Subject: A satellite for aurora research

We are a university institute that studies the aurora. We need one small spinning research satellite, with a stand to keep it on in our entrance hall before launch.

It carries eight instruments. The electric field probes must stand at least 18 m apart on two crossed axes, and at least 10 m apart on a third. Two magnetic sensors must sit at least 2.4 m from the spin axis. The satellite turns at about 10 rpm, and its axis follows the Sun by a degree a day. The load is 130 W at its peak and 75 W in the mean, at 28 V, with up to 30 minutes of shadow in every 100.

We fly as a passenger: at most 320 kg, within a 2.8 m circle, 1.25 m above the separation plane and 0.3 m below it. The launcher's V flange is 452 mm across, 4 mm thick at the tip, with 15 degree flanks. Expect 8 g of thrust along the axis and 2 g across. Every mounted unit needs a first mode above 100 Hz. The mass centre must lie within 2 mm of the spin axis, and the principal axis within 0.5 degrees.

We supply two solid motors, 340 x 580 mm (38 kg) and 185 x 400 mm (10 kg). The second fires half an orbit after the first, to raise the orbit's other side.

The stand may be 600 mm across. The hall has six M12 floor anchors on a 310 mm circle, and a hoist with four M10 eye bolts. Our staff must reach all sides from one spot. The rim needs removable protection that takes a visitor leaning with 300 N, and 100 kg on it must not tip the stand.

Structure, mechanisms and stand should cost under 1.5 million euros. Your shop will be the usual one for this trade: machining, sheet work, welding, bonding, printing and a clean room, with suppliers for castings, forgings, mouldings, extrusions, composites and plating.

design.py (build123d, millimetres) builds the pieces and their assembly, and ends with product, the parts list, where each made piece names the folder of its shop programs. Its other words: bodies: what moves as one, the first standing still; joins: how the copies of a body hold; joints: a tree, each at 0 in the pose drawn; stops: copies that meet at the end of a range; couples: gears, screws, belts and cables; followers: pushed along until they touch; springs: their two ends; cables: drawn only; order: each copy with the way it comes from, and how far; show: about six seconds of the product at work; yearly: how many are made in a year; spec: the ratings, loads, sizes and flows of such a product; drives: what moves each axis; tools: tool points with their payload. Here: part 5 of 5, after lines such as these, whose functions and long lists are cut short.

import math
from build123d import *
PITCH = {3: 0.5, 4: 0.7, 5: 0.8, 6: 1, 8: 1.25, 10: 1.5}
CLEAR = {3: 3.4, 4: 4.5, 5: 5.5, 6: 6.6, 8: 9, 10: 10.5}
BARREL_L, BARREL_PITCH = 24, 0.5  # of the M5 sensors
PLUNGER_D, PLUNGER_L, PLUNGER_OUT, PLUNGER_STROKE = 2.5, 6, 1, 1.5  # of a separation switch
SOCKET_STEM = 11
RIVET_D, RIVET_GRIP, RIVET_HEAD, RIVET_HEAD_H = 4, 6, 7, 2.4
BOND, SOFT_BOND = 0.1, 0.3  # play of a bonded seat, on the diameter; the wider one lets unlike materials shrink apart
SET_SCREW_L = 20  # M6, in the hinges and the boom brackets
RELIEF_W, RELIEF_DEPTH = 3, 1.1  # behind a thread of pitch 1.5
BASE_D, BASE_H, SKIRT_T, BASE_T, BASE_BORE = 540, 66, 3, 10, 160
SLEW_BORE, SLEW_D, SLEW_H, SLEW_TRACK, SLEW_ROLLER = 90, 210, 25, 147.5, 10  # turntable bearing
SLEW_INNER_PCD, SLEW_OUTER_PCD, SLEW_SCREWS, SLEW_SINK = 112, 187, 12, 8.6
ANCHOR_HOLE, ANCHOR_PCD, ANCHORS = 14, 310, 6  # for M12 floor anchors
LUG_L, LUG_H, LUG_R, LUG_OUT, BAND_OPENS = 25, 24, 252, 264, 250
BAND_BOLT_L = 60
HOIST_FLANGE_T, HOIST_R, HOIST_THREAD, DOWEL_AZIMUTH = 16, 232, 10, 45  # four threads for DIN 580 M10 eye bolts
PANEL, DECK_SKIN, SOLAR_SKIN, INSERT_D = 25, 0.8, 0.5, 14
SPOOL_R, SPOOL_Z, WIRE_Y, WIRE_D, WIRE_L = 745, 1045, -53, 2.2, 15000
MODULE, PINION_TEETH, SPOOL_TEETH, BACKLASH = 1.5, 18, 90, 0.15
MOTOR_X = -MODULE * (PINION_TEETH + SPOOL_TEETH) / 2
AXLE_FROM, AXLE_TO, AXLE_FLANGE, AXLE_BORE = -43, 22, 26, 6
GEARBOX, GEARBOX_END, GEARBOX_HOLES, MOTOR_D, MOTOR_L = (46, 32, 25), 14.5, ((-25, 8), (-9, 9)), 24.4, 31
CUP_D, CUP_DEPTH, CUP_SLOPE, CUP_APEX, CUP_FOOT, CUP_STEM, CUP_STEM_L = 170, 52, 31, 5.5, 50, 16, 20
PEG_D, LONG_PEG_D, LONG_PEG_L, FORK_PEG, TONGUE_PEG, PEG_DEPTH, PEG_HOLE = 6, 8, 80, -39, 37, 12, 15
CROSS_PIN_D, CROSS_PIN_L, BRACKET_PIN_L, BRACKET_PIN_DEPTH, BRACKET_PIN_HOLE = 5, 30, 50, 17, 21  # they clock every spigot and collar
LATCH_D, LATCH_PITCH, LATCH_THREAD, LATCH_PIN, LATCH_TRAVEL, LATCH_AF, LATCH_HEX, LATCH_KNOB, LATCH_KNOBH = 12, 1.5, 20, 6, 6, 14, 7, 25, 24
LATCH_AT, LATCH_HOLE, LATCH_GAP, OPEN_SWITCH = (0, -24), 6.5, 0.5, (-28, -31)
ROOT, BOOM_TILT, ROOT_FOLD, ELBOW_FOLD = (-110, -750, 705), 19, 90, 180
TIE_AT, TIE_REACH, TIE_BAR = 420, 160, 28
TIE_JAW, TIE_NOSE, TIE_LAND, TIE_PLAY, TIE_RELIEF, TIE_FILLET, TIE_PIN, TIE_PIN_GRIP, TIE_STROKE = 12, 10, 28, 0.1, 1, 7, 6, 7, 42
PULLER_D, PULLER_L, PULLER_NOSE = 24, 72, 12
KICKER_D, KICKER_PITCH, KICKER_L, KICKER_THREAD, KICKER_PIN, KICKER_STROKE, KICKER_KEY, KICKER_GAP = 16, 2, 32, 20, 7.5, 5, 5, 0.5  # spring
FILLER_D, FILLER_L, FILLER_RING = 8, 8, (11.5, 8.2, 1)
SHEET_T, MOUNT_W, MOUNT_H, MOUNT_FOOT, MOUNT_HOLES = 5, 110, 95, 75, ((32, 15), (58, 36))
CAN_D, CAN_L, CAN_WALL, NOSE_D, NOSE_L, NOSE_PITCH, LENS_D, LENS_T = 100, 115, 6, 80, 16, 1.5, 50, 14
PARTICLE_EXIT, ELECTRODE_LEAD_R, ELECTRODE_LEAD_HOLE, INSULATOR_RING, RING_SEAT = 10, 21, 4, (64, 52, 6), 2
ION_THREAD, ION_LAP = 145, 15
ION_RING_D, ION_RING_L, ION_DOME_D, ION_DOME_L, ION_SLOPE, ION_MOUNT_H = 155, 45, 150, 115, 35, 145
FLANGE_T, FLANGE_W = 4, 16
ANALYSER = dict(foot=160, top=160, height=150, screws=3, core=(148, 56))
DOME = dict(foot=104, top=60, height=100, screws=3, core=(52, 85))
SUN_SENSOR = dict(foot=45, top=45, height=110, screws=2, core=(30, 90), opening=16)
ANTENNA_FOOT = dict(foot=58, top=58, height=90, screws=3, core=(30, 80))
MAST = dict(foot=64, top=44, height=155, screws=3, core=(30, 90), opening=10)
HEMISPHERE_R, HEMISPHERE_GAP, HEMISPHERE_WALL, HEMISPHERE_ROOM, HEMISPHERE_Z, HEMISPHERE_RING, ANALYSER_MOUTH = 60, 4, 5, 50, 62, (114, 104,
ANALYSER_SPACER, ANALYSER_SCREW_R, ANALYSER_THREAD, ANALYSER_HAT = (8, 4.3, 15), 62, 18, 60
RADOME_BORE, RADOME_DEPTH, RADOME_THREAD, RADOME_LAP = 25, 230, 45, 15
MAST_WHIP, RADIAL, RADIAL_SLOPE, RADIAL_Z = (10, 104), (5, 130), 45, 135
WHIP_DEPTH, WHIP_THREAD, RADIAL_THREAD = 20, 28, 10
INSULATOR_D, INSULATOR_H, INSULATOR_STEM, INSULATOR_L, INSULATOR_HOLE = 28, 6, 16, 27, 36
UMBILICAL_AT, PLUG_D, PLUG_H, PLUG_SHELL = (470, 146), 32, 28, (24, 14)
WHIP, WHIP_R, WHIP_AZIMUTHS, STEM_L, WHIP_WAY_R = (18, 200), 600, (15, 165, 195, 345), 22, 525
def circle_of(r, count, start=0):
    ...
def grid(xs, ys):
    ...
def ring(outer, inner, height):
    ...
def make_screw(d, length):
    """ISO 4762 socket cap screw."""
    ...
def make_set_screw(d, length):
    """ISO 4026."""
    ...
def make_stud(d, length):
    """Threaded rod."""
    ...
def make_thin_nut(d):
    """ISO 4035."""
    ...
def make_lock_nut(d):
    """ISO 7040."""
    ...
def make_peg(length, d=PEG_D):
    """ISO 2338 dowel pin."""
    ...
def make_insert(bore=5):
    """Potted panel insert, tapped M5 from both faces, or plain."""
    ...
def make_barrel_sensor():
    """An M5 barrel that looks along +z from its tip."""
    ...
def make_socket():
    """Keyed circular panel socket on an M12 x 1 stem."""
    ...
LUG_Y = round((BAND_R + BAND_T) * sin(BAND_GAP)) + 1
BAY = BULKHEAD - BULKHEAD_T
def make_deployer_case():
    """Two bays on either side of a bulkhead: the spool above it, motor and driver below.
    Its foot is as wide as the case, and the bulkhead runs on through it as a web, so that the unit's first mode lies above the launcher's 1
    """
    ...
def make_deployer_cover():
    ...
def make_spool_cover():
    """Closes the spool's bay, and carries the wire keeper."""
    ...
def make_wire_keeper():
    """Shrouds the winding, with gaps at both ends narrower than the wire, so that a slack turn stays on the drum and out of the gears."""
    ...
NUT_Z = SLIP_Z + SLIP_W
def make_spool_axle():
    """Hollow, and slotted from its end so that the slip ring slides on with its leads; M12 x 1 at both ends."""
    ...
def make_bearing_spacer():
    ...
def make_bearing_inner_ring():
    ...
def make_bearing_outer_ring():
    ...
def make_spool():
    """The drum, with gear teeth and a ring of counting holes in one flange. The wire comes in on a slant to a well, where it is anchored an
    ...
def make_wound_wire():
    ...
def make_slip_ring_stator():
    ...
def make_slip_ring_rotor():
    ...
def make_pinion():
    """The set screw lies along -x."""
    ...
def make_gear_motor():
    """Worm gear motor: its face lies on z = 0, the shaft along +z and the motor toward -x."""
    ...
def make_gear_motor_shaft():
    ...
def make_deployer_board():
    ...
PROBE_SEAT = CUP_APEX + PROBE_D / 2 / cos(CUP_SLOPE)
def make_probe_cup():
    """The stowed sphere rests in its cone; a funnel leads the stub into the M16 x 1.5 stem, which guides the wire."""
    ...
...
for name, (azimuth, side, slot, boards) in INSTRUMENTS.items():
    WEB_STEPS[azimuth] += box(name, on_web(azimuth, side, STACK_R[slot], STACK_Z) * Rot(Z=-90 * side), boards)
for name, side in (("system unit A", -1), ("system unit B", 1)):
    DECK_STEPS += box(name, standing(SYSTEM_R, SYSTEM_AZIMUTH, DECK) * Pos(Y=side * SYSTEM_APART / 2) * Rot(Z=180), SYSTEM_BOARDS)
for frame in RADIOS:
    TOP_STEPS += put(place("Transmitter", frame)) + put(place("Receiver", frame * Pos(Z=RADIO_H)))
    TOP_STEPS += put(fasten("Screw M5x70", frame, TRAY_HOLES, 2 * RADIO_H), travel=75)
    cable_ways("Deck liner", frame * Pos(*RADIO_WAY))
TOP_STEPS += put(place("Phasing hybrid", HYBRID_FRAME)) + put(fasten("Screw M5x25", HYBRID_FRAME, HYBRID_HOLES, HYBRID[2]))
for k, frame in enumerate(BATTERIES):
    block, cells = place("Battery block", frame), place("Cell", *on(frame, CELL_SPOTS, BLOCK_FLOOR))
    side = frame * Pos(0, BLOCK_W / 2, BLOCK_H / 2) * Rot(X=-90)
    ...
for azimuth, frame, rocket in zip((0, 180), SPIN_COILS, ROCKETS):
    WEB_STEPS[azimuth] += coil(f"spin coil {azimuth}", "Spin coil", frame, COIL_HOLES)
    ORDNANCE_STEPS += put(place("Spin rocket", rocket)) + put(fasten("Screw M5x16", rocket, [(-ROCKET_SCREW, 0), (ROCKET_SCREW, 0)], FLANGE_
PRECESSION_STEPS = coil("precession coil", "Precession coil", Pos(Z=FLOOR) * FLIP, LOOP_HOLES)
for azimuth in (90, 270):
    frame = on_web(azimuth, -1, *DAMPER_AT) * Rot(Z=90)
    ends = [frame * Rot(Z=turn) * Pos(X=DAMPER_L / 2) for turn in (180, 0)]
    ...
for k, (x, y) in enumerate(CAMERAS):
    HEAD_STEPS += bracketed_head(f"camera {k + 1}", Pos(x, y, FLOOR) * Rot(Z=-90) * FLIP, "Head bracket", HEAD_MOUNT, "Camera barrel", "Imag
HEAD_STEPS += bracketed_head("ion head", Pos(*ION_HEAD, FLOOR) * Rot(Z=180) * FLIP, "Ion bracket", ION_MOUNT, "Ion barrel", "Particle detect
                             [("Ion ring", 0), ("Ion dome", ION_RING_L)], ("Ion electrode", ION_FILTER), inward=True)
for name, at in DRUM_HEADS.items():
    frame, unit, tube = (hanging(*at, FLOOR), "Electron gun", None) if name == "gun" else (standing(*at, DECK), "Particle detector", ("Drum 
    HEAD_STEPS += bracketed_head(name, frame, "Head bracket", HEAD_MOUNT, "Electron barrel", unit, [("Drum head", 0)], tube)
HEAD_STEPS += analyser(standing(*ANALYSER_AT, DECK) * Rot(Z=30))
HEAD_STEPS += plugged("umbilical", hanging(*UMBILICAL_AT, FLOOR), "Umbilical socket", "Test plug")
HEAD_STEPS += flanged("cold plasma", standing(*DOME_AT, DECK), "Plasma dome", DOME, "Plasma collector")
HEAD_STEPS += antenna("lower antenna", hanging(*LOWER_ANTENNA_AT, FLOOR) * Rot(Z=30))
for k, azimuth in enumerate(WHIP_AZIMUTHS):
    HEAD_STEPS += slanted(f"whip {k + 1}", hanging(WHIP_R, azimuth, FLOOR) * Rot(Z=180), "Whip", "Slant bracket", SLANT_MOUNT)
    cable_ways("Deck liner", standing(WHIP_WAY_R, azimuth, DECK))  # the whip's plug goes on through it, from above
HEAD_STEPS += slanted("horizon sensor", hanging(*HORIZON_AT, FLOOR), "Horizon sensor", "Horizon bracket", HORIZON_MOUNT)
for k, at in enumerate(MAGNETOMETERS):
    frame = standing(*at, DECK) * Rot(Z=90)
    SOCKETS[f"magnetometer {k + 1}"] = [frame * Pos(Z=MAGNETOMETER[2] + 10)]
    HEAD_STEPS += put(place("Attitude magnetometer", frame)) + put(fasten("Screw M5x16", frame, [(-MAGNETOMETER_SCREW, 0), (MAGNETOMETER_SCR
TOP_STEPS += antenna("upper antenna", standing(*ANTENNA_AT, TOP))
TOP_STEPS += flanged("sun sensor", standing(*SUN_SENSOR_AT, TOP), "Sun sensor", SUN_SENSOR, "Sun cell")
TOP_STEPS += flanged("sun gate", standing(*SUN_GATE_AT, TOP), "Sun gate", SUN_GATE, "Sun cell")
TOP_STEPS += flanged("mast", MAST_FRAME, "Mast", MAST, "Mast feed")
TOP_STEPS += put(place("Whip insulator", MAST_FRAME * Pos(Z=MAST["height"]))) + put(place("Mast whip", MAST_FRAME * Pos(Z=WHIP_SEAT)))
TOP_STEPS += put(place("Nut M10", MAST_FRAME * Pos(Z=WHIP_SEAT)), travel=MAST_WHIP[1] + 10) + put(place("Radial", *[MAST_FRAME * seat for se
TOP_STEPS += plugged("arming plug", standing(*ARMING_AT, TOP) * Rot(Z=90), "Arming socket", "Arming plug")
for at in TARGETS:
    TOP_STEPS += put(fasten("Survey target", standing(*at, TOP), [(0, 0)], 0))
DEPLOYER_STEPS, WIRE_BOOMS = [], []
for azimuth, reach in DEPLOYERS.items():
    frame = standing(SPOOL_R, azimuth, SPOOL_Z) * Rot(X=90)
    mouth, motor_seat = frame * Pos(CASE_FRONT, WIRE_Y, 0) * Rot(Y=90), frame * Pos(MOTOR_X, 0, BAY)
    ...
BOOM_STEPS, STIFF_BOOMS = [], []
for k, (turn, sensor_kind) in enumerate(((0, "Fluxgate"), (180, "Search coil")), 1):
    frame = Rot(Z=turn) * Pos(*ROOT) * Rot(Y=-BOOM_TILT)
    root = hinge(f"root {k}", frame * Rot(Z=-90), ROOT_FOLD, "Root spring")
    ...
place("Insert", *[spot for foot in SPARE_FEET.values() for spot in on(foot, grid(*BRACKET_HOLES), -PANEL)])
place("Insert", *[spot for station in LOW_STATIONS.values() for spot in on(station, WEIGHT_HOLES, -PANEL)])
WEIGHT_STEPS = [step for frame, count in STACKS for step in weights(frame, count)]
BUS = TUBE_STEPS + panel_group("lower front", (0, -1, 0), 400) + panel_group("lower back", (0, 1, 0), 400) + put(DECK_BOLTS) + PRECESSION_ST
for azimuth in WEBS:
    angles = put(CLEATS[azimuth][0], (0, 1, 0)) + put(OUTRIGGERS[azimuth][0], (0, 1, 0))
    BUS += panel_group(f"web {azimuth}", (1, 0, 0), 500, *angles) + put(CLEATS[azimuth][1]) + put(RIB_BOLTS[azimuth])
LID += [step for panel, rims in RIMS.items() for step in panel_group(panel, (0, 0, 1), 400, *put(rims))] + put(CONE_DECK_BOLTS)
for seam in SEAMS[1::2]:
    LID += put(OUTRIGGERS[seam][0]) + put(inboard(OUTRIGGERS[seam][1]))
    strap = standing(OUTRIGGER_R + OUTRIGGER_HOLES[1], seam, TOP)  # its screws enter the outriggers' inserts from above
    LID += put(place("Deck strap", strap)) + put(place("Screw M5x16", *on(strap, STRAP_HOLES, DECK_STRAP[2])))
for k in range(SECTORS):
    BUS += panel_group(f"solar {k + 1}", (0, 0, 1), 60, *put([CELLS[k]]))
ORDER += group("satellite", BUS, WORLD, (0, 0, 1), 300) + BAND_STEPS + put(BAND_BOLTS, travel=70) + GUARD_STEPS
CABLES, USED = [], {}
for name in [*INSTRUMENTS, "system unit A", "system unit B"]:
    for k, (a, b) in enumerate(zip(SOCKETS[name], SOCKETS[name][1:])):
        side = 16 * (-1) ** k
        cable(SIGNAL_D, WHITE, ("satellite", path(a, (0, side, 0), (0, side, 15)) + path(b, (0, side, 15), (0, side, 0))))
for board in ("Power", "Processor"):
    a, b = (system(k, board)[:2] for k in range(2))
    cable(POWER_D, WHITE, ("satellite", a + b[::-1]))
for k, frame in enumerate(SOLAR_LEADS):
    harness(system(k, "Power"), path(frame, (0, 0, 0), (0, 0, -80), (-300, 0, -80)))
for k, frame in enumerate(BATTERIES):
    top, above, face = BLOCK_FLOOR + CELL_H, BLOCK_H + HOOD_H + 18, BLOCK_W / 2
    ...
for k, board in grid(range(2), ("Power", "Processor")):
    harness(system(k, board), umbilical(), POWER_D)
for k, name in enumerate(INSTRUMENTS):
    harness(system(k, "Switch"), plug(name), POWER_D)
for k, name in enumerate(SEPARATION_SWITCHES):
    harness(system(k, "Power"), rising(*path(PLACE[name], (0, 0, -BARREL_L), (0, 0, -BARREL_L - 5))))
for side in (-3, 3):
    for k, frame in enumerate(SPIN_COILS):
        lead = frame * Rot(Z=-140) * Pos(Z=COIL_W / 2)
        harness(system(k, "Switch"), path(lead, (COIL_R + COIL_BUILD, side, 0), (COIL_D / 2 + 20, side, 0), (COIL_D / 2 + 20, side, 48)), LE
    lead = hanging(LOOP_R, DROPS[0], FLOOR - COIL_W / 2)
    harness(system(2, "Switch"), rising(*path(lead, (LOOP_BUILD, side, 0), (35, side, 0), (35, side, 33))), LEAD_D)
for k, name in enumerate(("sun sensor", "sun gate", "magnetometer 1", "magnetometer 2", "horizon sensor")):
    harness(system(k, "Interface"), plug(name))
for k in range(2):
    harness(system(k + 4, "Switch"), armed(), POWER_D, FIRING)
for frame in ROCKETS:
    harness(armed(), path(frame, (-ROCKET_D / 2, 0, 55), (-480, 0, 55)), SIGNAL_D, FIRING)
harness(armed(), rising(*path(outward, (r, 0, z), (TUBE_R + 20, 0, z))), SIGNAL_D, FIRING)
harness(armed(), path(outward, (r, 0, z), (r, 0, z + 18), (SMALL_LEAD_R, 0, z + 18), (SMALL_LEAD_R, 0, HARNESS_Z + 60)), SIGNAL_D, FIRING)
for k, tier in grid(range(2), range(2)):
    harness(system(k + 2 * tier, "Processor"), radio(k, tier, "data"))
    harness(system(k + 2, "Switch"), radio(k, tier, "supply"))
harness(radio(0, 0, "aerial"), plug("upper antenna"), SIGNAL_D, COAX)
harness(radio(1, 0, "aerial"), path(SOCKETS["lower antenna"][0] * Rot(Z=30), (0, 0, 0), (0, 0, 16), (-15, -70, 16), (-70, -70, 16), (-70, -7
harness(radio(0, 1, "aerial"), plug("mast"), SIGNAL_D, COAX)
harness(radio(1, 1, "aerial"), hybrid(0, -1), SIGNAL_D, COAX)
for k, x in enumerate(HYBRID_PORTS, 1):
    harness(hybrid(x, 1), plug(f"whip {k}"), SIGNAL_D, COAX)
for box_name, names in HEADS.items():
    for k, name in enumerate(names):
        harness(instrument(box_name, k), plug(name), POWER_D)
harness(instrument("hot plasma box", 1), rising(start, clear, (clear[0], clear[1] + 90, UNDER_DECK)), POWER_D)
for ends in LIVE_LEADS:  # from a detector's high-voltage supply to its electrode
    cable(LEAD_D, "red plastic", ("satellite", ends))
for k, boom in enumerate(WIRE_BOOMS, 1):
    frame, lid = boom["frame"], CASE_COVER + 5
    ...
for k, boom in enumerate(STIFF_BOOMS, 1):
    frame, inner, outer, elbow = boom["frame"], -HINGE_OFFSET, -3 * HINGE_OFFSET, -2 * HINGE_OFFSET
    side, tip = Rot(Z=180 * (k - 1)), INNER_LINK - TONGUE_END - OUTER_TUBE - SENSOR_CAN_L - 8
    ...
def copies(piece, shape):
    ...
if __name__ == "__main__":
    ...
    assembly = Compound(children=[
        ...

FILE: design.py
        *copies("Electrode ring", ring(*INSULATOR_RING)),  # Electrode ring
        *copies("Drum electrode", make_drum_electrode()),  # Drum electrode
        *copies("Ion electrode", make_ion_electrode()),  # Ion electrode
        *copies("Electron analyser", make_electron_analyser()),  # Electron analyser
        *copies("Analyser plates", make_cartridge(ANALYSER, HEMISPHERE_RING[1] - BOND, RING_SEAT)),  # Analyser plates
        *copies("Hemisphere ring", ring(*HEMISPHERE_RING)),  # Hemisphere ring
        *copies("Inner hemisphere", make_inner_hemisphere()),  # Inner hemisphere
        *copies("Cap spacer", ring(*ANALYSER_SPACER)),  # Cap spacer
        *copies("Analyser cap", make_analyser_cap()),  # Analyser cap
        *copies("Plasma dome", make_plasma_dome()),  # Plasma dome
        *copies("Plasma collector", make_keyed_cartridge(DOME)),  # Plasma collector
        *copies("Antenna foot", make_antenna_foot()),  # Antenna foot
        *copies("Antenna helix", make_cartridge(ANTENNA_FOOT, RADOME_BORE - 3, RADOME_DEPTH)),  # Antenna helix
        *copies("Radome", make_radome()),  # Radome
        *copies("Slant bracket", make_slant_bracket()),  # Slant bracket
        *copies("Whip", make_whip()),  # Whip
        *copies("Horizon bracket", make_horizon_bracket()),  # Horizon bracket
        *copies("Horizon cheek", make_horizon_cheek()),  # Horizon cheek
        *copies("Horizon sensor", make_horizon_sensor()),  # Horizon sensor
        *copies("Attitude magnetometer", make_attitude_magnetometer()),  # Attitude magnetometer
        *copies("Sun sensor", make_sun_sensor()),  # Sun sensor
        *copies("Sun cell", make_keyed_cartridge(SUN_SENSOR)),  # Sun cell
        *copies("Sun gate", make_sun_gate()),  # Sun gate
        *copies("Mast", make_mast()),  # Mast
        *copies("Mast feed", make_cartridge(MAST, *FEED_CONTACT)),  # Mast feed
        *copies("Whip insulator", make_whip_insulator()),  # Whip insulator
        *copies("Mast whip", make_mast_whip()),  # Mast whip
        *copies("Radial", make_radial()),  # Radial
        *copies("Arming plug", make_bridging_plug()),  # Arming plug
        *copies("Arming socket", make_flanged_socket()),  # Arming socket
        *copies("Umbilical socket", make_flanged_socket()),  # Umbilical socket
        *copies("Test plug", make_bridging_plug()),  # Test plug
        *copies("Survey target", make_survey_target()),  # Survey target
        *copies("Deployer case", make_deployer_case()),  # Deployer case
        *copies("Spool axle", make_spool_axle()),  # Spool axle

        *copies("Spool", make_spool()),  # Spool
        *copies("Gear motor", make_gear_motor()),  # Gear motor
        *copies("Gear motor shaft", make_gear_motor_shaft()),  # Gear motor shaft
        *copies("Pinion", make_pinion()),  # Pinion
        *copies("Bearing inner ring", make_bearing_inner_ring()),  # Bearing inner ring
        *copies("Bearing outer ring", make_bearing_outer_ring()),  # Bearing outer ring
        *copies("Wound wire", make_wound_wire()),  # Wound wire
        *copies("Slip ring stator", make_slip_ring_stator()),  # Slip ring stator
        *copies("Slip ring rotor", make_slip_ring_rotor()),  # Slip ring rotor
        *copies("Probe base", make_probe_base()),  # Probe base
        *copies("Wire ferrule", make_wire_ferrule()),  # Wire ferrule
        *copies("Ferrule washer", make_ferrule_washer()),  # Ferrule washer
        *copies("Probe board", make_probe_board()),  # Probe board
        *copies("Probe cap", make_probe_cap()),  # Probe cap
        *copies("Bearing spacer", make_bearing_spacer()),  # Bearing spacer
        *copies("Optical sensor", make_barrel_sensor()),  # Optical sensor
        *copies("Socket", make_socket()),  # Socket
        *copies("Probe cup", make_probe_cup()),  # Probe cup
        *copies("Deployer board", make_deployer_board()),  # Deployer board
        *copies("Deployer cover", make_deployer_cover()),  # Deployer cover
        *copies("Spool cover", make_spool_cover()),  # Spool cover
        *copies("Wire keeper", make_wire_keeper()),  # Wire keeper
        *copies("Hinge fork", make_hinge_fork()),  # Hinge fork
        *copies("Hinge tongue", make_hinge_tongue()),  # Hinge tongue
        *copies("Hinge pin", make_hinge_pin()),  # Hinge pin
        *copies("Hinge bush", make_hinge_bush()),  # Hinge bush
        *copies("Hinge damper", make_hinge_damper()),  # Hinge damper
        *copies("Damper rotor", make_damper_rotor()),  # Damper rotor
        *copies("Cross pin", make_peg(CROSS_PIN_L, CROSS_PIN_D)),  # Cross pin
        *copies("Bracket pin", make_peg(BRACKET_PIN_L, CROSS_PIN_D)),  # Bracket pin
        *copies("Short peg", make_peg(20)),  # Short peg
        *copies("Long peg", make_peg(LONG_PEG_L, LONG_PEG_D)),  # Long peg
        *copies("Root spring", make_root_spring()),  # Root spring
        *copies("Latch body", make_latch_body()),  # Latch body
        *copies("Latch plunger", make_latch_plunger()),  # Latch plunger
        *copies("Elbow spring", make_elbow_spring()),  # Elbow spring
        *copies("Inner tube", make_inner_tube()),  # Inner tube
        *copies("Outer tube", make_outer_tube()),  # Outer tube
        *copies("Tie collar", make_tie_collar()),  # Tie collar
        *copies("Sensor can", make_sensor_can()),  # Sensor can
        *copies("Fluxgate", make_boom_sensor()),  # Fluxgate
        *copies("Tie head", make_tie_head()),  # Tie head
        *copies("Upper tie head", make_upper_tie_head()),  # Upper tie head
        *copies("Kicker", make_kicker()),  # Kicker
        *copies("Kicker pin", make_kicker_pin()),  # Kicker pin
        *copies("Pin puller", make_pin_puller()),  # Pin puller
        *copies("Tie pin", make_tie_pin()),  # Tie pin
        *copies("Root bracket", make_root_bracket()),  # Root bracket
        *copies("Tie bracket", make_tie_bracket()),  # Tie bracket
        *copies("Upper tie bracket", make_upper_tie_bracket()),  # Upper tie bracket
        *copies("Search coil", make_boom_sensor()),  # Search coil
        *copies("Balance weight", make_balance_weight()),  # Balance weight
        *copies("Insert", make_insert()),  # Insert
        *copies("Plain insert", make_insert(CLEAR[5])),  # Plain insert
        *copies("Lock nut M5", make_lock_nut(5)),  # Lock nut M5
        *copies("Nut M10", make_thin_nut(10)),  # Nut M10
        *copies("Nut M12x1", make_thin_nut(12)),  # Nut M12x1
        *copies("Nut M12x1.5", make_thin_nut(12)),  # Nut M12x1.5
        *copies("Nut M16x1.5", make_thin_nut(16)),  # Nut M16x1.5
        *copies("Nut M5x0.5", make_thin_nut(5)),  # Nut M5x0.5
        *copies("Screw M3x8", make_screw(3, 8)),  # Screw M3x8
        *copies("Screw M4x10", make_screw(4, 10)),  # Screw M4x10
        *copies("Screw M4x40", make_screw(4, 40)),  # Screw M4x40
        *copies("Screw M4x60", make_screw(4, 60)),  # Screw M4x60
        *copies("Screw M4x70", make_screw(4, 70)),  # Screw M4x70
        *copies("Screw M5x120", make_screw(5, 120)),  # Screw M5x120
        *copies("Screw M5x14", make_screw(5, 14)),  # Screw M5x14
        *copies("Screw M5x16", make_screw(5, 16)),  # Screw M5x16
        *copies("Screw M5x20", make_screw(5, 20)),  # Screw M5x20
        *copies("Screw M5x25", make_screw(5, 25)),  # Screw M5x25
        *copies("Screw M5x35", make_screw(5, 35)),  # Screw M5x35
        *copies("Screw M5x70", make_screw(5, 70)),  # Screw M5x70
        *copies("Screw M6x20", make_screw(6, 20)),  # Screw M6x20
        *copies("Screw M6x25", make_screw(6, 25)),  # Screw M6x25
        *copies("Screw M8x25", make_screw(8, 25)),  # Screw M8x25
        *copies("Screw M8x65", make_screw(8, 65)),  # Screw M8x65
        *copies("Set screw M3x5", make_set_screw(3, 5)),  # Set screw M3x5
        *copies("Set screw M6x20", make_set_screw(6, SET_SCREW_L)),  # Set screw M6x20
        *copies("Stud M5x180", make_stud(5, 180)),  # Stud M5x180
        *copies("Stud M5x230", make_stud(5, 230)),  # Stud M5x230
    ])

# ---------------------------------------------------------------- product

ALUMINIUM, SHEET, STEEL, STAINLESS = "aluminium 6061-T6", "aluminium 5052-H32", "mild steel S235", "stainless steel 303"
GOLD, BLACK, BARE = "gold", "#1c1a1e paint", "aluminium"
DYED = "gold anodised"  # unlike gold plate, it radiates: absorptance 0.5, emittance 0.8
LAMINATE, A4 = "phenolic laminate", {"material": "stainless steel 316", "finish": "stainless steel"}  # nothing that flies has zinc on it
GRAPHITE = "#2b2b2b paint"  # a graphite coat that conducts


def made(folder, material=ALUMINIUM, finish=BARE, **more):
    return {"folder": folder, "material": material, "finish": finish, **more}


def bought(name, material, finish, grams, **more):
    return {"bought": name, "material": material, "finish": finish, "grams": grams, **more}


def thread(male, d, start, end, pitch=None):
    return {"male": male, "d": d, "pitch": pitch or PITCH[d], "from": list(start), "to": list(end)}


def tapped(points, d, start, end):
    return [thread(False, d, (x, y, start), (x, y, end)) for x, y in points]


def on_axis(male, d, start, end, pitch=None):
    return [thread(male, d, (0, 0, start), (0, 0, end), pitch)]


def honeycomb(grams, finish=GOLD):
    return bought("perforated aluminium honeycomb 3/16-5056, cut to outline, edges taped", "aluminium", finish, grams)


def blanket_of(grams):
    return bought("multilayer insulation, 15 perforated aluminised layers, emittance 0.03, sewn to shape", "polyimide", GOLD, grams)


SLEW_NAME = "bolted crossed roller bearing 90 x 210 x 25, static 76.8 kN"
IN_HALL = "in the hall an inert dummy of the same outline, weight and mass centre"
SMALL_NAME = f"solid rocket motor 185 x 400 with exit cone, 10 kg loaded, fired by 28 V 5 A; {IN_HALL}"
GEAR_MOTOR_NAME = "shielded worm gear motor for vacuum, self-locking, 24 V 0.15 A, 10 rpm, 1 N m"
SLIP_RING_NAME = "through-bore slip ring 12 x 44, 6 ways, gold on gold, 1 A"
LATCH_NAME = "index plunger M12x1.5, pin 6, travel 6, no rest position, all A4 stainless steel, non-magnetic"
PULLER_NAME = f"pin puller, pyrotechnic cylinder actuator, pin {TIE_PIN}, stroke {TIE_STROKE}, M12 x 1, 500 N, fired by 28 V 5 A; {IN_HALL}, its pin locked"
KICKER_NAME = "spring plunger M16 x 32, pin, socket, stainless steel, with thread lock, 45 to 98 N"
HINGE_DAMPER_NAME = "rotary viscous vane damper 40 x 53 for vacuum, titanium, 200 degrees, 12 N m s/rad, 10 N m"
SWITCH_NAME = "sealed plunger switch M5 x 0.5, 24 long, overtravel 1.5, gold contacts that open when it is pressed, 48 V 0.1 A"
HEAD_LINK = "with its own read-out and an RS-485 link"
NOSE_THREAD, HEAD_THREAD = on_axis(True, NOSE_D, SHEET_T - 1, NOSE_L, NOSE_PITCH), on_axis(False, NOSE_D, 0, THREAD_L, NOSE_PITCH)
SHELL_THREAD, RING_THREAD = on_axis(True, PLUG_SHELL[0], FLANGE_T, FLANGE_T + PLUG_SHELL[1], 1), on_axis(False, PLUG_SHELL[0], 0, PLUG_SHELL[1] + 1, 1)
BARREL_THREAD, STEM_THREAD = on_axis(True, 5, -BARREL_L, 0, BARREL_PITCH), on_axis(True, 10, -STEM_L, -2.5)

PIECES = {
    "Base plate": made("base_plate", STEEL, "light grey paint"),
    "Base skirt": made("base_skirt", STEEL, "light grey paint"),
    "Slewing outer ring": bought(SLEW_NAME, "bearing steel", "ground steel", 3041),
    "Slewing inner ring": bought(SLEW_NAME, "bearing steel", "ground steel", 1859, threads=tapped(circle_of(SLEW_INNER_PCD / 2, SLEW_SCREWS), 8, SLEW_H, 0)),
    "Table hub": made("table_hub"),
    "Turntable": made("turntable"),
    "Post": made("post"),
    "Stand ring": made("stand_ring"),
    "Band half": made("band_half"),
    "Plain lug": made("plain_lug"),
    "Tapped lug": made("tapped_lug"),
    "Band bolt": {"bought": f"ISO4762 M8x{BAND_BOLT_L}"},
    "Lower ring": made("lower_ring", finish=BLACK),
    "Tube shell": made("tube_shell", finish=BLACK),
    "Upper ring": made("upper_ring", finish=BLACK),
    "Tube rib": made("tube_rib", finish=BLACK),
    "Rivet": {"bought": f"RIVET {RIVET_D}x{RIVET_GRIP}", "material": "aluminium", "finish": BARE},
    "Separation switch": bought(SWITCH_NAME, "stainless steel", "steel", 3.5, threads=BARREL_THREAD),
    "Switch plunger": bought(SWITCH_NAME, "stainless steel", "steel", 0.3),
    "Cable bush": bought("flanged cable bush 6 x 10 x 7, polyimide", "polyimide", "#7a4a1c plastic", 0.7),
    "Motor cone": made("motor_cone", SHEET, "polished aluminium"),
    "Clinch nut": {"bought": "CLINCH M6", **A4},
    "Large motor": bought(f"solid rocket motor 340 x 580, titanium case, 38 kg loaded, fired by 28 V 5 A; {IN_HALL}", "titanium", "grey steel", 38000),
    "Small motor": bought(SMALL_NAME, "aluminium", "polished aluminium", 8400),
    "Exit cone": bought(SMALL_NAME, "carbon phenolic", "#2a2026 plastic", 1600),
    "Lower front skin": made("lower_front_skin"),
    "Lower back skin": made("lower_back_skin"),
    "Upper front skin": made("upper_front_skin", finish=DYED),
    "Upper back skin": made("upper_back_skin", finish=DYED),
    "Coil web skin": made("coil_web_skin", finish="#d8d8cc paint"),
    "Strut web skin": made("strut_web_skin", finish="#d8d8cc paint"),
    "Solar skin": made("solar_skin", finish=DYED),
    "Deck rim": made("deck_rim", "aluminium 6063-T6", "#5a3a1c paint"),
    "Bore rim": made("bore_rim", "aluminium 6063-T6", DYED),
    "Deck strap": made("deck_strap", finish=DYED),
    "Lower front core": honeycomb(1150, "copper"),
    "Lower back core": honeycomb(1150, "copper"),
    "Upper front core": honeycomb(950),
    "Upper back core": honeycomb(950),
    "Coil web core": honeycomb(620, "#d8d8cc plastic"),
    "Strut web core": honeycomb(620, "#d8d8cc plastic"),
    "Solar core": honeycomb(380, "copper"),
    "Solar cells": bought("solar cell strings 36 V 21 W, silicon 20 x 40 under cover glass", "silicon and glass", "#4f463f plastic", 480),
    "Insert": bought("potted panel insert M5, 14 x 25, through, self-locking", "aluminium", BARE, 9, threads=on_axis(False, 5, 0, PANEL)),
    "Plain insert": bought("potted panel insert 14 x 25, through, plain bore 5.5", "aluminium", BARE, 9),
    "Web liner": made("web_liner"),
    "Deck liner": made("deck_liner"),
    "Lead sleeve": bought("cable sleeve 6 x 10 x 25, polyimide", "polyimide", "#7a4a1c plastic", 1.7),
    "Cleat": made("cleat"),
    "Outrigger": made("outrigger"),
    "Strut lug": made("strut_lug"),
    "Long strut": made("long_strut", finish="#6b5530 paint"),
    "Short strut": made("short_strut", finish="#6b5530 paint"),
    "Strut end": made("strut_end"),
    "Hoop half": made("hoop_half", finish="#8c8a82 paint"),
    "Hoop lug": made("hoop_lug", SHEET, "#8c8a82 paint"),
    "Standoff": made("standoff", SHEET, "#8c8a82 paint"),
    "Deployer case": made("deployer_case", finish="#33241c paint"),
    "Deployer cover": made("deployer_cover", SHEET, "#33241c paint"),
    "Spool cover": made("spool_cover", SHEET, "#33241c paint"),
    "Wire keeper": made("wire_keeper"),
    "Spool axle": made("spool_axle", STAINLESS, "stainless steel", threads=on_axis(True, 12, AXLE_FROM, BAY + 1, 1) + on_axis(True, 12, NUT_Z - 1, AXLE_TO, 1)),
    "Bearing inner ring": {"bought": "BEARING 6001"},
    "Bearing outer ring": {"bought": "BEARING 6001"},
    "Spool": made("spool", "aluminium 7075-T6"),
    "Wound wire": bought("boom cable 2.2 mm, coaxial core and 8 wires under braid, tip sleeved, 16 m, wound", "copper", "silver", 80),
    "Slip ring stator": bought(SLIP_RING_NAME, "stainless steel", "steel", 15),
    "Slip ring rotor": bought(SLIP_RING_NAME, "aluminium", "black plastic", 25),
    "Bearing spacer": made("bearing_spacer", STAINLESS, "stainless steel"),
    "Pinion": made("pinion", "brass C360", "brass"),
    "Gear motor": bought(GEAR_MOTOR_NAME, "aluminium", BARE, 147, threads=tapped(grid(*GEARBOX_HOLES), 3, 0, -5)),
    "Gear motor shaft": bought(GEAR_MOTOR_NAME, "steel", "steel", 8.6),
    "Deployer board": made("deployer_board", "FR4", "green plastic"),
    "Optical sensor": bought("reflective optical sensor M5 x 0.5, 24 long, 10 to 30 V, 15 mA", "stainless steel", "steel", 4, threads=BARREL_THREAD),
    "Proximity switch": bought("inductive proximity switch M5 x 0.5, 24 long, 1 mm on all metals, normally closed, 10 to 30 V, 100 mA", "stainless steel", "steel", 4, threads=BARREL_THREAD),
    "Socket": bought("keyed circular panel socket, 12 pins, 2 A, M12 x 1 stem", "brass", "nickel", 14, threads=on_axis(True, 12, -SOCKET_STEM, 0, 1)),
    "Probe cup": made("probe_cup", threads=on_axis(True, CUP_STEM, -CUP_STEM_L, -RELIEF_W, 1.5)),
    "Probe base": made("probe_base", finish=GRAPHITE),
    "Probe cap": made("probe_cap", finish=GRAPHITE),
    "Wire ferrule": bought("crimp stop sleeve 3 x 6 x 8", "copper", "copper", 1.5),
    "Ferrule washer": bought("insulating washer 3 x 12 x 2, PEEK", "PEEK", "#b9a27a plastic", 0.3),
    "Probe board": made("probe_board", "FR4", "green plastic"),
    "Hinge fork": made("hinge_fork"),
    "Hinge tongue": made("hinge_tongue"),
    "Hinge bush": bought("flanged sintered bush 8 x 12 x 8, flange 16 x 2, filled with PTFE", "sintered bronze", "bronze", 4.48),
    "Hinge pin": made("hinge_pin", STAINLESS, "stainless steel"),
    "Hinge damper": bought(HINGE_DAMPER_NAME, "titanium", "grey steel", 180),
    "Damper rotor": bought(HINGE_DAMPER_NAME, "titanium", "grey steel", 27),
    "Root spring": made("root_spring", "stainless spring steel 301", "stainless steel"),
    "Elbow spring": made("elbow_spring", "stainless spring steel 301", "stainless steel"),
    "Short peg": {"bought": "ISO2338 6x20", **A4},
    "Long peg": {"bought": f"ISO2338 {LONG_PEG_D}x{LONG_PEG_L}", **A4},
    "Cross pin": {"bought": f"ISO2338 {CROSS_PIN_D}x{CROSS_PIN_L}", **A4},
    "Bracket pin": {"bought": f"ISO2338 {CROSS_PIN_D}x{BRACKET_PIN_L}", **A4},
    "Latch body": bought(LATCH_NAME, "stainless steel", "stainless steel", 16, threads=on_axis(True, LATCH_D, -1, -LATCH_THREAD, LATCH_PITCH)),
    "Latch plunger": bought(LATCH_NAME, "stainless steel", "stainless steel", 55),
    "Inner tube": bought("high-modulus carbon fibre tube 25 x 22 x 950, cross-drilled", "carbon fibre", "#5c5852 plastic", 168),
    "Outer tube": bought("high-modulus carbon fibre tube 25 x 22 x 800, cross-drilled", "carbon fibre", "#5c5852 plastic", 142),
    "Sensor can": made("sensor_can", LAMINATE, "#c3c5c8 paint"),
    "Fluxgate": bought(f"three-axis fluxgate sensor 44 x 84, {HEAD_LINK}, 28 V 20 mA", "ceramic and copper", "white plastic", 220),
    "Search coil": bought(f"three-axis search coil 44 x 84 with its wave receiver, {HEAD_LINK}, 28 V 20 mA", "epoxy and copper", "white plastic", 220),
    "Tie collar": made("tie_collar"),
    "Tie head": made("tie_head"),
    "Upper tie head": made("upper_tie_head"),
    "Kicker": bought(KICKER_NAME, "stainless steel", "stainless steel", 31.3, threads=on_axis(True, KICKER_D, -KICKER_L, 0, KICKER_PITCH)),
    "Kicker pin": bought(KICKER_NAME, "stainless steel", "stainless steel", 4.5),
    "Pin puller": bought(PULLER_NAME, "stainless steel", "steel", 150, threads=on_axis(True, PULLER_NOSE, 0, TIE_BAR - 1, 1)),
    "Tie pin": bought(PULLER_NAME, "nickel alloy 718", "steel", 24),
    "Root bracket": made("root_bracket", finish="#6b5530 paint"),
    "Tie bracket": made("tie_bracket", finish=BLACK),
    "Upper tie bracket": made("upper_tie_bracket", finish=BLACK),
    "Tray base": made("tray_base", finish="#4a443e paint"),
    "Tray": made("tray", finish="#4a443e paint"),
    "Tray cap": made("tray_cap", finish="#4a443e paint"),
    "Power board": made("power_board", "FR4", "green plastic"),
    "Processor board": made("processor_board", "FR4", "green plastic"),
    "Switch board": made("switch_board", "FR4", "green plastic"),
    "Interface board": made("interface_board", "FR4", "green plastic"),
    "Board socket": bought("D socket, 25 ways, right angle, non-magnetic, 5 A", "brass", GOLD, 22),
    "Transmitter": bought("S-band transmitter 2 W, 28 V 12 W", "aluminium", "#8a4a14 plastic", 1300),
    "Receiver": bought("UHF command receiver 28 V 3 W", "aluminium", "#8a4a14 plastic", 1100),
    "Phasing hybrid": bought("four-way phasing hybrid 400 to 450 MHz, 0, 90, 180 and 270 degrees, five SMA sockets", "aluminium", BARE, 190),
    "Battery block": made("battery_block"),
    "Cell": bought("nickel-cadmium cell size F, 33 x 91 over its insulating sleeve, 1.2 V 7 Ah", "steel", "nickel", 230),
    "Battery fuse": bought("fuse 10 A 125 V in a holder with two shrouded posts", "ceramic and brass", "black plastic", 18),
    "Battery hood": made("battery_hood", "PA12", "#d8d8cc plastic"),
    "Thermistor": bought("NTC thermistor 10 kohm in a bonding pad 12 x 6 x 3", "ceramic and epoxy", "black plastic", 0.5),
    "Insulating bush": bought("insulating shoulder bush for M5, glass epoxy, flange 14 x 8", "glass epoxy", "#b9b27a plastic", 2),
    "Battery mat": blanket_of(25),
    "Battery blanket": blanket_of(80),
    "Heater": bought("foil heater 28 V 15 W with thermostat and thermal fuse", "polyimide", "#b8691c plastic", 6),
    "Spin coil frame": made("spin_coil_frame"),
    "Precession coil frame": made("precession_coil_frame", "aluminium 6063-T6"),
    "Spin coil winding": bought("enamelled copper wire 0.6 mm, 500 turns, 28 V 0.72 A", "copper", "copper", 1610),
    "Precession coil winding": bought("enamelled copper wire 0.6 mm, 400 turns, 28 V 0.45 A", "copper", "copper", 2580),
    "Damper tube": made("damper_tube"),
    "Damper pot": made("damper_pot"),
    "Pot lid": made("pot_lid"),
    "Damper oil": bought("silicone oil 5 cSt, 74 ml", "silicone oil", "clear", 68),
    "Filler plug": bought("screw plug DIN908 M8x1, A4 stainless steel, hexagon socket 4", "stainless steel", "stainless steel", 5.1, threads=on_axis(True, FILLER_D, -FILLER_L, -1.5, 1)),
    "Filler ring": bought("flat sealing ring DIN 7603 8 x 11.5 x 1, aluminium, for M8", "aluminium", BARE, 0.14),
    "Spin rocket": bought(f"spin-up rocket 35 x 110, 100 N for 1 s, fired by 28 V 5 A; {IN_HALL}", "stainless steel", "steel", 220),
    "Balance weight": made("balance_weight", "brass C360", "brass"),
    "Attitude magnetometer": bought("two-axis fluxgate magnetometer 28 V 0.5 W", "aluminium", "#4a3a2c paint", 380),
    "Head bracket": made("head_bracket", SHEET, GOLD),
    "Head cheek": made("head_cheek", SHEET, GOLD),
    "Ion bracket": made("ion_bracket", SHEET),
    "Ion cheek": made("ion_cheek", SHEET),
    "Slant bracket": made("slant_bracket", SHEET, GOLD),
    "Horizon bracket": made("horizon_bracket", SHEET, GOLD),
    "Horizon cheek": made("horizon_cheek", SHEET, GOLD),
    "Camera barrel": made("sensor_barrel", finish=BLACK, threads=NOSE_THREAD),
    "Ion barrel": made("ion_barrel", finish="copper", threads=NOSE_THREAD),
    "Electron barrel": made("particle_barrel", threads=NOSE_THREAD),
    "Lens": bought("plano-convex lens 50 mm, calcium fluoride, f 100 mm at 160 nm, with a 150 to 170 nm filter coat", "glass", "clear", 66),
    "Focus shim": bought("laminated shim 88.2 x 98 x 1, peelable in steps of 0.05", "aluminium", BARE, 3.8),
    "Imager": bought(f"ultraviolet image intensifier and CCD, focal plane 68 behind its window, {HEAD_LINK}, 28 V 2 W", "stainless steel", "steel", 900),
    "Particle detector": bought(f"open microchannel plate counter and swept high-voltage supply, {HEAD_LINK}, 28 V 2 W", "stainless steel", "steel", 900),
    "Electron gun": bought("electron gun 3 keV with its high-voltage supply, 28 V 3 W", "stainless steel", "steel", 900),
    "Electrode ring": bought("insulating ring 52 x 64 x 6, alumina", "ceramic", "white plastic", 25),
    "Drum electrode": made("drum_electrode"),
    "Ion electrode": made("ion_electrode"),
    "Camera baffle": made("camera_baffle", finish=BLACK, threads=HEAD_THREAD),
    "Drum head": made("drum_head", threads=HEAD_THREAD),
    "Ion ring": made("ion_ring", finish="white paint", threads=HEAD_THREAD + on_axis(True, ION_THREAD, ION_RING_L + RELIEF_W, ION_RING_L + ION_LAP, NOSE_PITCH)),
    "Ion dome": made("ion_dome", finish="copper", threads=on_axis(False, ION_THREAD, 0, ION_LAP + RELIEF_W, NOSE_PITCH)),
    "Electron analyser": made("electron_analyser", finish="copper"),
    "Analyser plates": bought(f"microchannel plate ring and swept high-voltage supply, 148 x 56, {HEAD_LINK}, 28 V 3 W", "stainless steel", "steel", 1600),
    "Hemisphere ring": bought("insulating ring 104 x 114 x 8, alumina", "ceramic", "white plastic", 53),
    "Inner hemisphere": made("inner_hemisphere"),
    "Cap spacer": bought("aluminium round spacer M4 x 15, plain, outside 8", "aluminium", BARE, 1.4),
    "Analyser cap": made("analyser_cap", finish="copper"),
    "Plasma dome": made("plasma_dome"),
    "Plasma collector": bought("cold plasma collector with a side grid and an electrometer, 52 x 85, 28 V 1 W", "stainless steel", "steel", 300),
    "Sun sensor": made("sun_sensor", finish="polished aluminium"),
    "Sun gate": made("sun_gate", finish="polished aluminium"),
    "Sun cell": bought("slit photocell with amplifier, 30 x 90, 12 V 10 mA", "glass", "black plastic", 90),
    "Antenna foot": made("antenna_foot", finish=GOLD, threads=on_axis(True, RADOME_THREAD, ANTENNA_FOOT["height"] + RELIEF_W, ANTENNA_FOOT["height"] + RADOME_LAP, 1.5)),
    "Antenna helix": bought("S-band quadrifilar helix with feed, 50 ohm, TNC socket", "copper and glass epoxy", "copper", 160),
    "Radome": made("radome", LAMINATE, "black plastic", threads=on_axis(False, RADOME_THREAD, 0, RADOME_LAP + RELIEF_W, 1.5)),
    "Mast": made("mast", finish=GOLD),
    "Mast feed": bought("UHF matching network with a sprung centre contact, 50 ohm, TNC socket", "brass", "brass", 140),
    "Whip insulator": made("whip_insulator", LAMINATE, "black plastic",
                           threads=on_axis(True, INSULATOR_STEM, -INSULATOR_L, -RELIEF_W, 1.5) + on_axis(False, MAST_WHIP[0], INSULATOR_H, -INSULATOR_L)),
    "Mast whip": made("mast_whip", finish=BLACK, threads=on_axis(True, MAST_WHIP[0], -WHIP_DEPTH, WHIP_THREAD - WHIP_DEPTH)),
    "Radial": made("radial", "brass C360", "brass", threads=on_axis(True, 5, -RADIAL_THREAD, 0)),
    "Whip": bought("UHF whip antenna 400 to 450 MHz, 50 ohm, on an M10 bulkhead socket", "brass in glass epoxy", "black plastic", 70, threads=STEM_THREAD),
    "Horizon sensor": bought("infrared horizon sensor 46 x 110, 28 V 0.5 W, on an M10 stem", "aluminium", BARE, 300, threads=STEM_THREAD),
    "Survey target": made("survey_target", finish=GOLD, threads=on_axis(True, 5, -12, -2)),
    "Arming plug": bought("arming plug for ground tests, 32 ways, 7.5 A: it bridges the pin pullers' lines and shorts the rockets' igniters", "aluminium", GOLD, 40, threads=RING_THREAD),
    "Arming socket": bought("keyed flanged receptacle, 32 ways, 7.5 A, M24 x 1 shell", "aluminium", GOLD, 60, threads=SHELL_THREAD),
    "Umbilical socket": bought("keyed flanged receptacle, 19 ways, 7.5 A, M24 x 1 shell", "aluminium", GOLD, 60, threads=SHELL_THREAD),
    "Test plug": bought("bridging plug, 19 ways: it turns the bus on while the satellite is mated", "aluminium", "red paint", 40, threads=RING_THREAD),
    # Inserts and lock nuts lock themselves. All other threads get locking compound, which is not listed as a join
    **{piece: {"bought": piece.replace("Nut", "ISO4035"), **A4} for piece in COPIES if piece.startswith("Nut")},
    **{piece: {"bought": piece.replace("Lock nut", "ISO7040"), **A4} for piece in COPIES if piece.startswith("Lock nut")},
    **{piece: {"bought": piece.replace("Stud", "ROD"), **A4} for piece in COPIES if piece.startswith("Stud")},
    **{piece: {"bought": piece.replace("Set screw", "ISO4026"), **A4} for piece in COPIES if piece.startswith("Set screw")},
    **{piece: {"bought": piece.replace("Screw", "ISO4762"), **A4} for piece in COPIES if piece.startswith("Screw")},
}

BODIES = {"pedestal": BASE + SKIRT + SLEW[:1] + SLEW_BOLTS,
          "turntable": SLEW[1:] + HUB + TABLE + TABLE_BOLTS + STAND_POSTS + POST_FEET + STAND_RING + POST_HEADS}
# In flight the body spins on no bearing: the two rockets bring it to 19.5 rpm, the booms slow it to 10, and the coils trim rate and direction.
JOINTS = [{"name": "spin", "type": "hinge", "on": "pedestal", "moves": "turntable", "at": [0, 0, BASE_T], "axis": [0, 0, 1]}]
STOPS, COUPLES, FOLLOWERS, SPRINGS, DRIVES, TOOLS = [], [], [], [], [], []


def joint(name, kind, carrier, moving, frame, way=(0, 0, 1), **more):
    BODIES[name] = moving
    JOINTS.append({"name": name, "type": kind, "on": carrier, "moves": name, "at": point(frame), "axis": direction(frame, way), **more})


# Separation: the bolts come out, the band's halves part, and the satellite is free to leave along z. The band is drawn to 5 kN.
# A launcher brings its own bolt cutters and push-off springs. Here the bolts are unscrewed, and a hoist lifts it by the upper ring
BOLT_TURNS = 360 * (BAND_BOLT_L - LUG_L - 2 * LUG_Y + 1) / PITCH[8]
BOLTS_OUT = {f"band bolt {k + 1}": BOLT_TURNS for k in range(2)}
for k in range(2):
    joint(f"band {k + 1}", "slide", "turntable", BAND[k], SEPARATION * Rot(Z=180 * k), (0, 1, 0), range=[0, BAND_OPENS], comes_out=True, after=BOLTS_OUT)
for k in range(2):
    joint(f"band bolt {k + 1}", "screw", f"band {2 - k}", [BAND_BOLTS[k]], PLACE[BAND_BOLTS[k]], pitch=PITCH[8], range=[0, BOLT_TURNS], comes_out=True)
joint("satellite", "slide", "turntable", [], SEPARATION, range=[0, 300], comes_out=True, lifts_off=True, holds_by=BAND[0][:1] + LOWER_RING,
      after={**BOLTS_OUT, "band 1": BAND_OPENS, "band 2": BAND_OPENS})
for k, (plunger, seat) in enumerate(zip(PLUNGERS, SWITCH_SEATS), 1):
    joint(f"separation switch {k}", "slide", "satellite", [plunger], seat, range=[0, PLUNGER_STROKE])
    FOLLOWERS.append({"joint": f"separation switch {k}", "between": [plunger] + STAND_RING, "toward": 1})

# Wire booms: the spin pulls each sphere out with 0.5 to 3 N, and the motor lets it go. 1 N m at 8 rpm, through 5 : 1, holds 75 N at 9 mm/s.
WIRE_PER_DEGREE = math.radians(-WIRE_Y)
GEAR_RATIO = SPOOL_TEETH / PINION_TEETH

for k, boom in enumerate(WIRE_BOOMS, 1):
    joint(f"spool {k}", "hinge", "satellite", boom["spool"], boom["frame"])
    joint(f"pinion {k}", "hinge", "satellite", boom["rotor"], boom["frame"] * Pos(X=MOTOR_X))
    joint(f"wire boom {k}", "slide", "satellite", boom["probe"], boom["mouth"], range=[0, WIRE_L], comes_out=True)
    COUPLES.append({"follows": f"pinion {k}", "drive": f"spool {k}", "ratio": -GEAR_RATIO, "between": boom["pinion"] + boom["spool"][:1]})
    COUPLES.append({"follows": f"spool {k}", "drive": f"wire boom {k}", "ratio": 1 / WIRE_PER_DEGREE, "cable": True})
    DRIVES.append({"joint": f"wire boom {k}", "by": boom["motor"] + boom["shaft"], "rated": 75, "peak": 75, "speed": 9, "brake": True})
    TOOLS.append({"on": boom["probe"][-1], "at": point(boom["mouth"], z=PROBE_SEAT), "payload_kg": 0})  # the probe is all that it carries

# Stiff booms: the springs give 1.5 N m at the latch and 4.1 N m at most. They are sized for weightlessness, and for a spin of 20 rpm.
# That spin folds the opened elbow with 0.39 N m; with 0.13 N m of drag, the spring has 2.9 times what it needs. At the root the spin helps.
# The dampers bear 7.5 N m and bring the root home in 4 s, then the elbow in 10 s; a latch meets 9 N m, or 380 N on its pin.
# Each tie's plunger holds both collars against the pin with 90 N. The upper ties fire first.
for k, boom in enumerate(STIFF_BOOMS, 1):
    released = {tie["name"]: TIE_STROKE for tie in boom["ties"]}
    for tie in boom["ties"]:
        name = tie["name"]
        joint(name, "slide", "satellite", tie["puller"][1:], tie["frame"], DOWNWARD, range=[0, TIE_STROKE])
        joint(f"{name} plunger", "slide", "satellite", tie["kicker"][1:], tie["back"], range=[0, KICKER_STROKE - KICKER_GAP])
        DRIVES.append({"joint": name, "by": tie["puller"], "rated": 500, "peak": 500, "speed": 2600})
        FOLLOWERS.append({"joint": f"{name} plunger", "between": tie["kicker"][1:] + tie["collars"][:1], "toward": 1})
    TOOLS.append({"on": boom["can"][0], "at": point(boom["tip"]), "payload_kg": 0})
    for pivot, carrier, link, collar in ((boom["root"], "satellite", "inner", 0), (boom["elbow"], f"root {k}", "outer", 1)):
        name, frame, fold = pivot["name"], pivot["frame"], pivot["fold"]
        joint(name, "hinge", carrier, boom[link], frame, DOWNWARD, range=[0, fold], after=released, holds_by=[boom["ties"][0]["puller"][1], boom["ties"][0]["collars"][collar]])
        joint(f"{name} latch", "slide", carrier, pivot["latch"][1:], frame * Pos(*LATCH_AT), range=[0, LATCH_TRAVEL - LATCH_GAP])
        FOLLOWERS.append({"joint": f"{name} latch", "between": pivot["latch"][1:] + pivot["tongue"], "toward": 1})
        STOPS.append({"joint": name, "at": fold, "between": pivot["tongue"] + pivot["fork"]})
        lower, _, upper = spring_path(fold)
        coiled = PLACE[pivot["spring"][0]]
        SPRINGS.append({"copy": pivot["spring"][0], "from": [carrier, point(coiled, *lower @ 0)], "to": [name, point(coiled, *upper @ 1)]})
        if carrier != "satellite":
            BODIES[carrier] += pivot["spring"]

ELSEWHERE = {name for names in BODIES.values() for name in names}
BODIES["satellite"] = [name for name in PLACE if name not in ELSEWHERE]

product = {
    "name": "Research satellite",
    "yearly": 1,
    "pieces": PIECES,
    "bodies": BODIES,
    "joins": JOINS,
    "joints": JOINTS,
    "stops": STOPS,
    "couples": COUPLES,
    "followers": FOLLOWERS,
    "springs": SPRINGS,
    "drives": DRIVES,
    "tools": TOOLS,
    # Rails: eight solar strings, 36 V 0.58 A each, and two batteries, 26.4 V 7 Ah, each fused at 10 A, feed the 28 V bus (5 A, 13 A at most while a charge fires)
    #   through the power boards of the two system units. The strings are on unless a board sheds them, so a flat battery charges again.
    #   The bus stands at 24 to 33 V. The array gives 130 W in the Sun and 83 W round an orbit; the load is 130 W over the aurora and 75 W in the mean.
    #   The separation switches, which draw nothing, hold the bus off until release, and the test plug overrides them; there is no stop button.
    #   In the test plug's place, the umbilical brings 36 V 2 A to charge the batteries, and the RS-485 line. Each battery's thermistor is read by its power board.
    #   Each box makes 12 V 0.5 A and 5 V 0.5 A from the bus on its own boards; the switches and optical sensors run on 12 V, the probes on +15 and -15 V.
    # Switch boards, 2 A a channel, on the ring harness: the eight instrument boxes, the three torque coils (0.72 A at most), the two heaters (0.54 A)
    #   and the two transmitters (0.43 A), each on its own switch and fuse. Each receiver (0.11 A) has an outlet with a 0.5 A fuse, which is never off.
    # Firing lines, red, each with its own fusible limiting resistor of 3 ohm and its bleed: to the two motor igniters, the two spin rockets and the four pin pullers.
    #   A charge gets 5.3 A for 20 ms on a bus of 24 V, and 7.3 A on 33 V.
    #   In series lie the arming relay, which a processor board closes, a firing switch, which the switch board's own controller closes, and the arming plug.
    #   Motors and rockets have a second relay, which only the separation switches close. The flight arming plug goes in on the launcher.
    # Wire boom motors, 24 V 0.15 A, 0.65 A stalled: the bridge on each deployer's board, fed and commanded by the electric field box.
    #   Their worms are the brakes. The same board reads the counting and end-of-wire sensors, and passes the probe's leads to the slip ring.
    # Interface boards: Sun sensors, horizon sensor, magnetometers and hinge switches on the system units. On the instrument boxes they read the probes,
    #   and switch each sensor head's supply; the heads digitise their own signals and send them over RS-485
    # Processor boards: the data lines, and no supply, of the transmitters and receivers, which reach their antennas by coaxial cables; the four whips share one receiver through the hybrid.
    "cables": CABLES,
    "order": ORDER,
    "show": [
        {"move": {"spin": 45, **{tie["name"]: TIE_STROKE for boom in STIFF_BOOMS for tie in boom["ties"]}}, "seconds": 0.75, "steady": True},
        {"move": {"spin": 120, "root 1": ROOT_FOLD, "root 2": ROOT_FOLD}, "seconds": 1.25, "steady": True},
        {"move": {"spin": 210, "elbow 1": ELBOW_FOLD, "elbow 2": ELBOW_FOLD}, "seconds": 1.5, "steady": True},
        {"move": {"spin": 360, **{f"wire boom {k + 1}": boom["reach"] / 5 for k, boom in enumerate(WIRE_BOOMS)}}, "seconds": 2.5, "steady": True},
    ],
    "spec": {"grams": 340000, "volts": 28, "watts": 130, "hot": dict.fromkeys(COPIES["Heater"], 15),
             "mates": [[UPPER_RING[0], f"M{HOIST_THREAD}"], [BASE[0], f"PCD {ANCHOR_PCD}"]]},
}
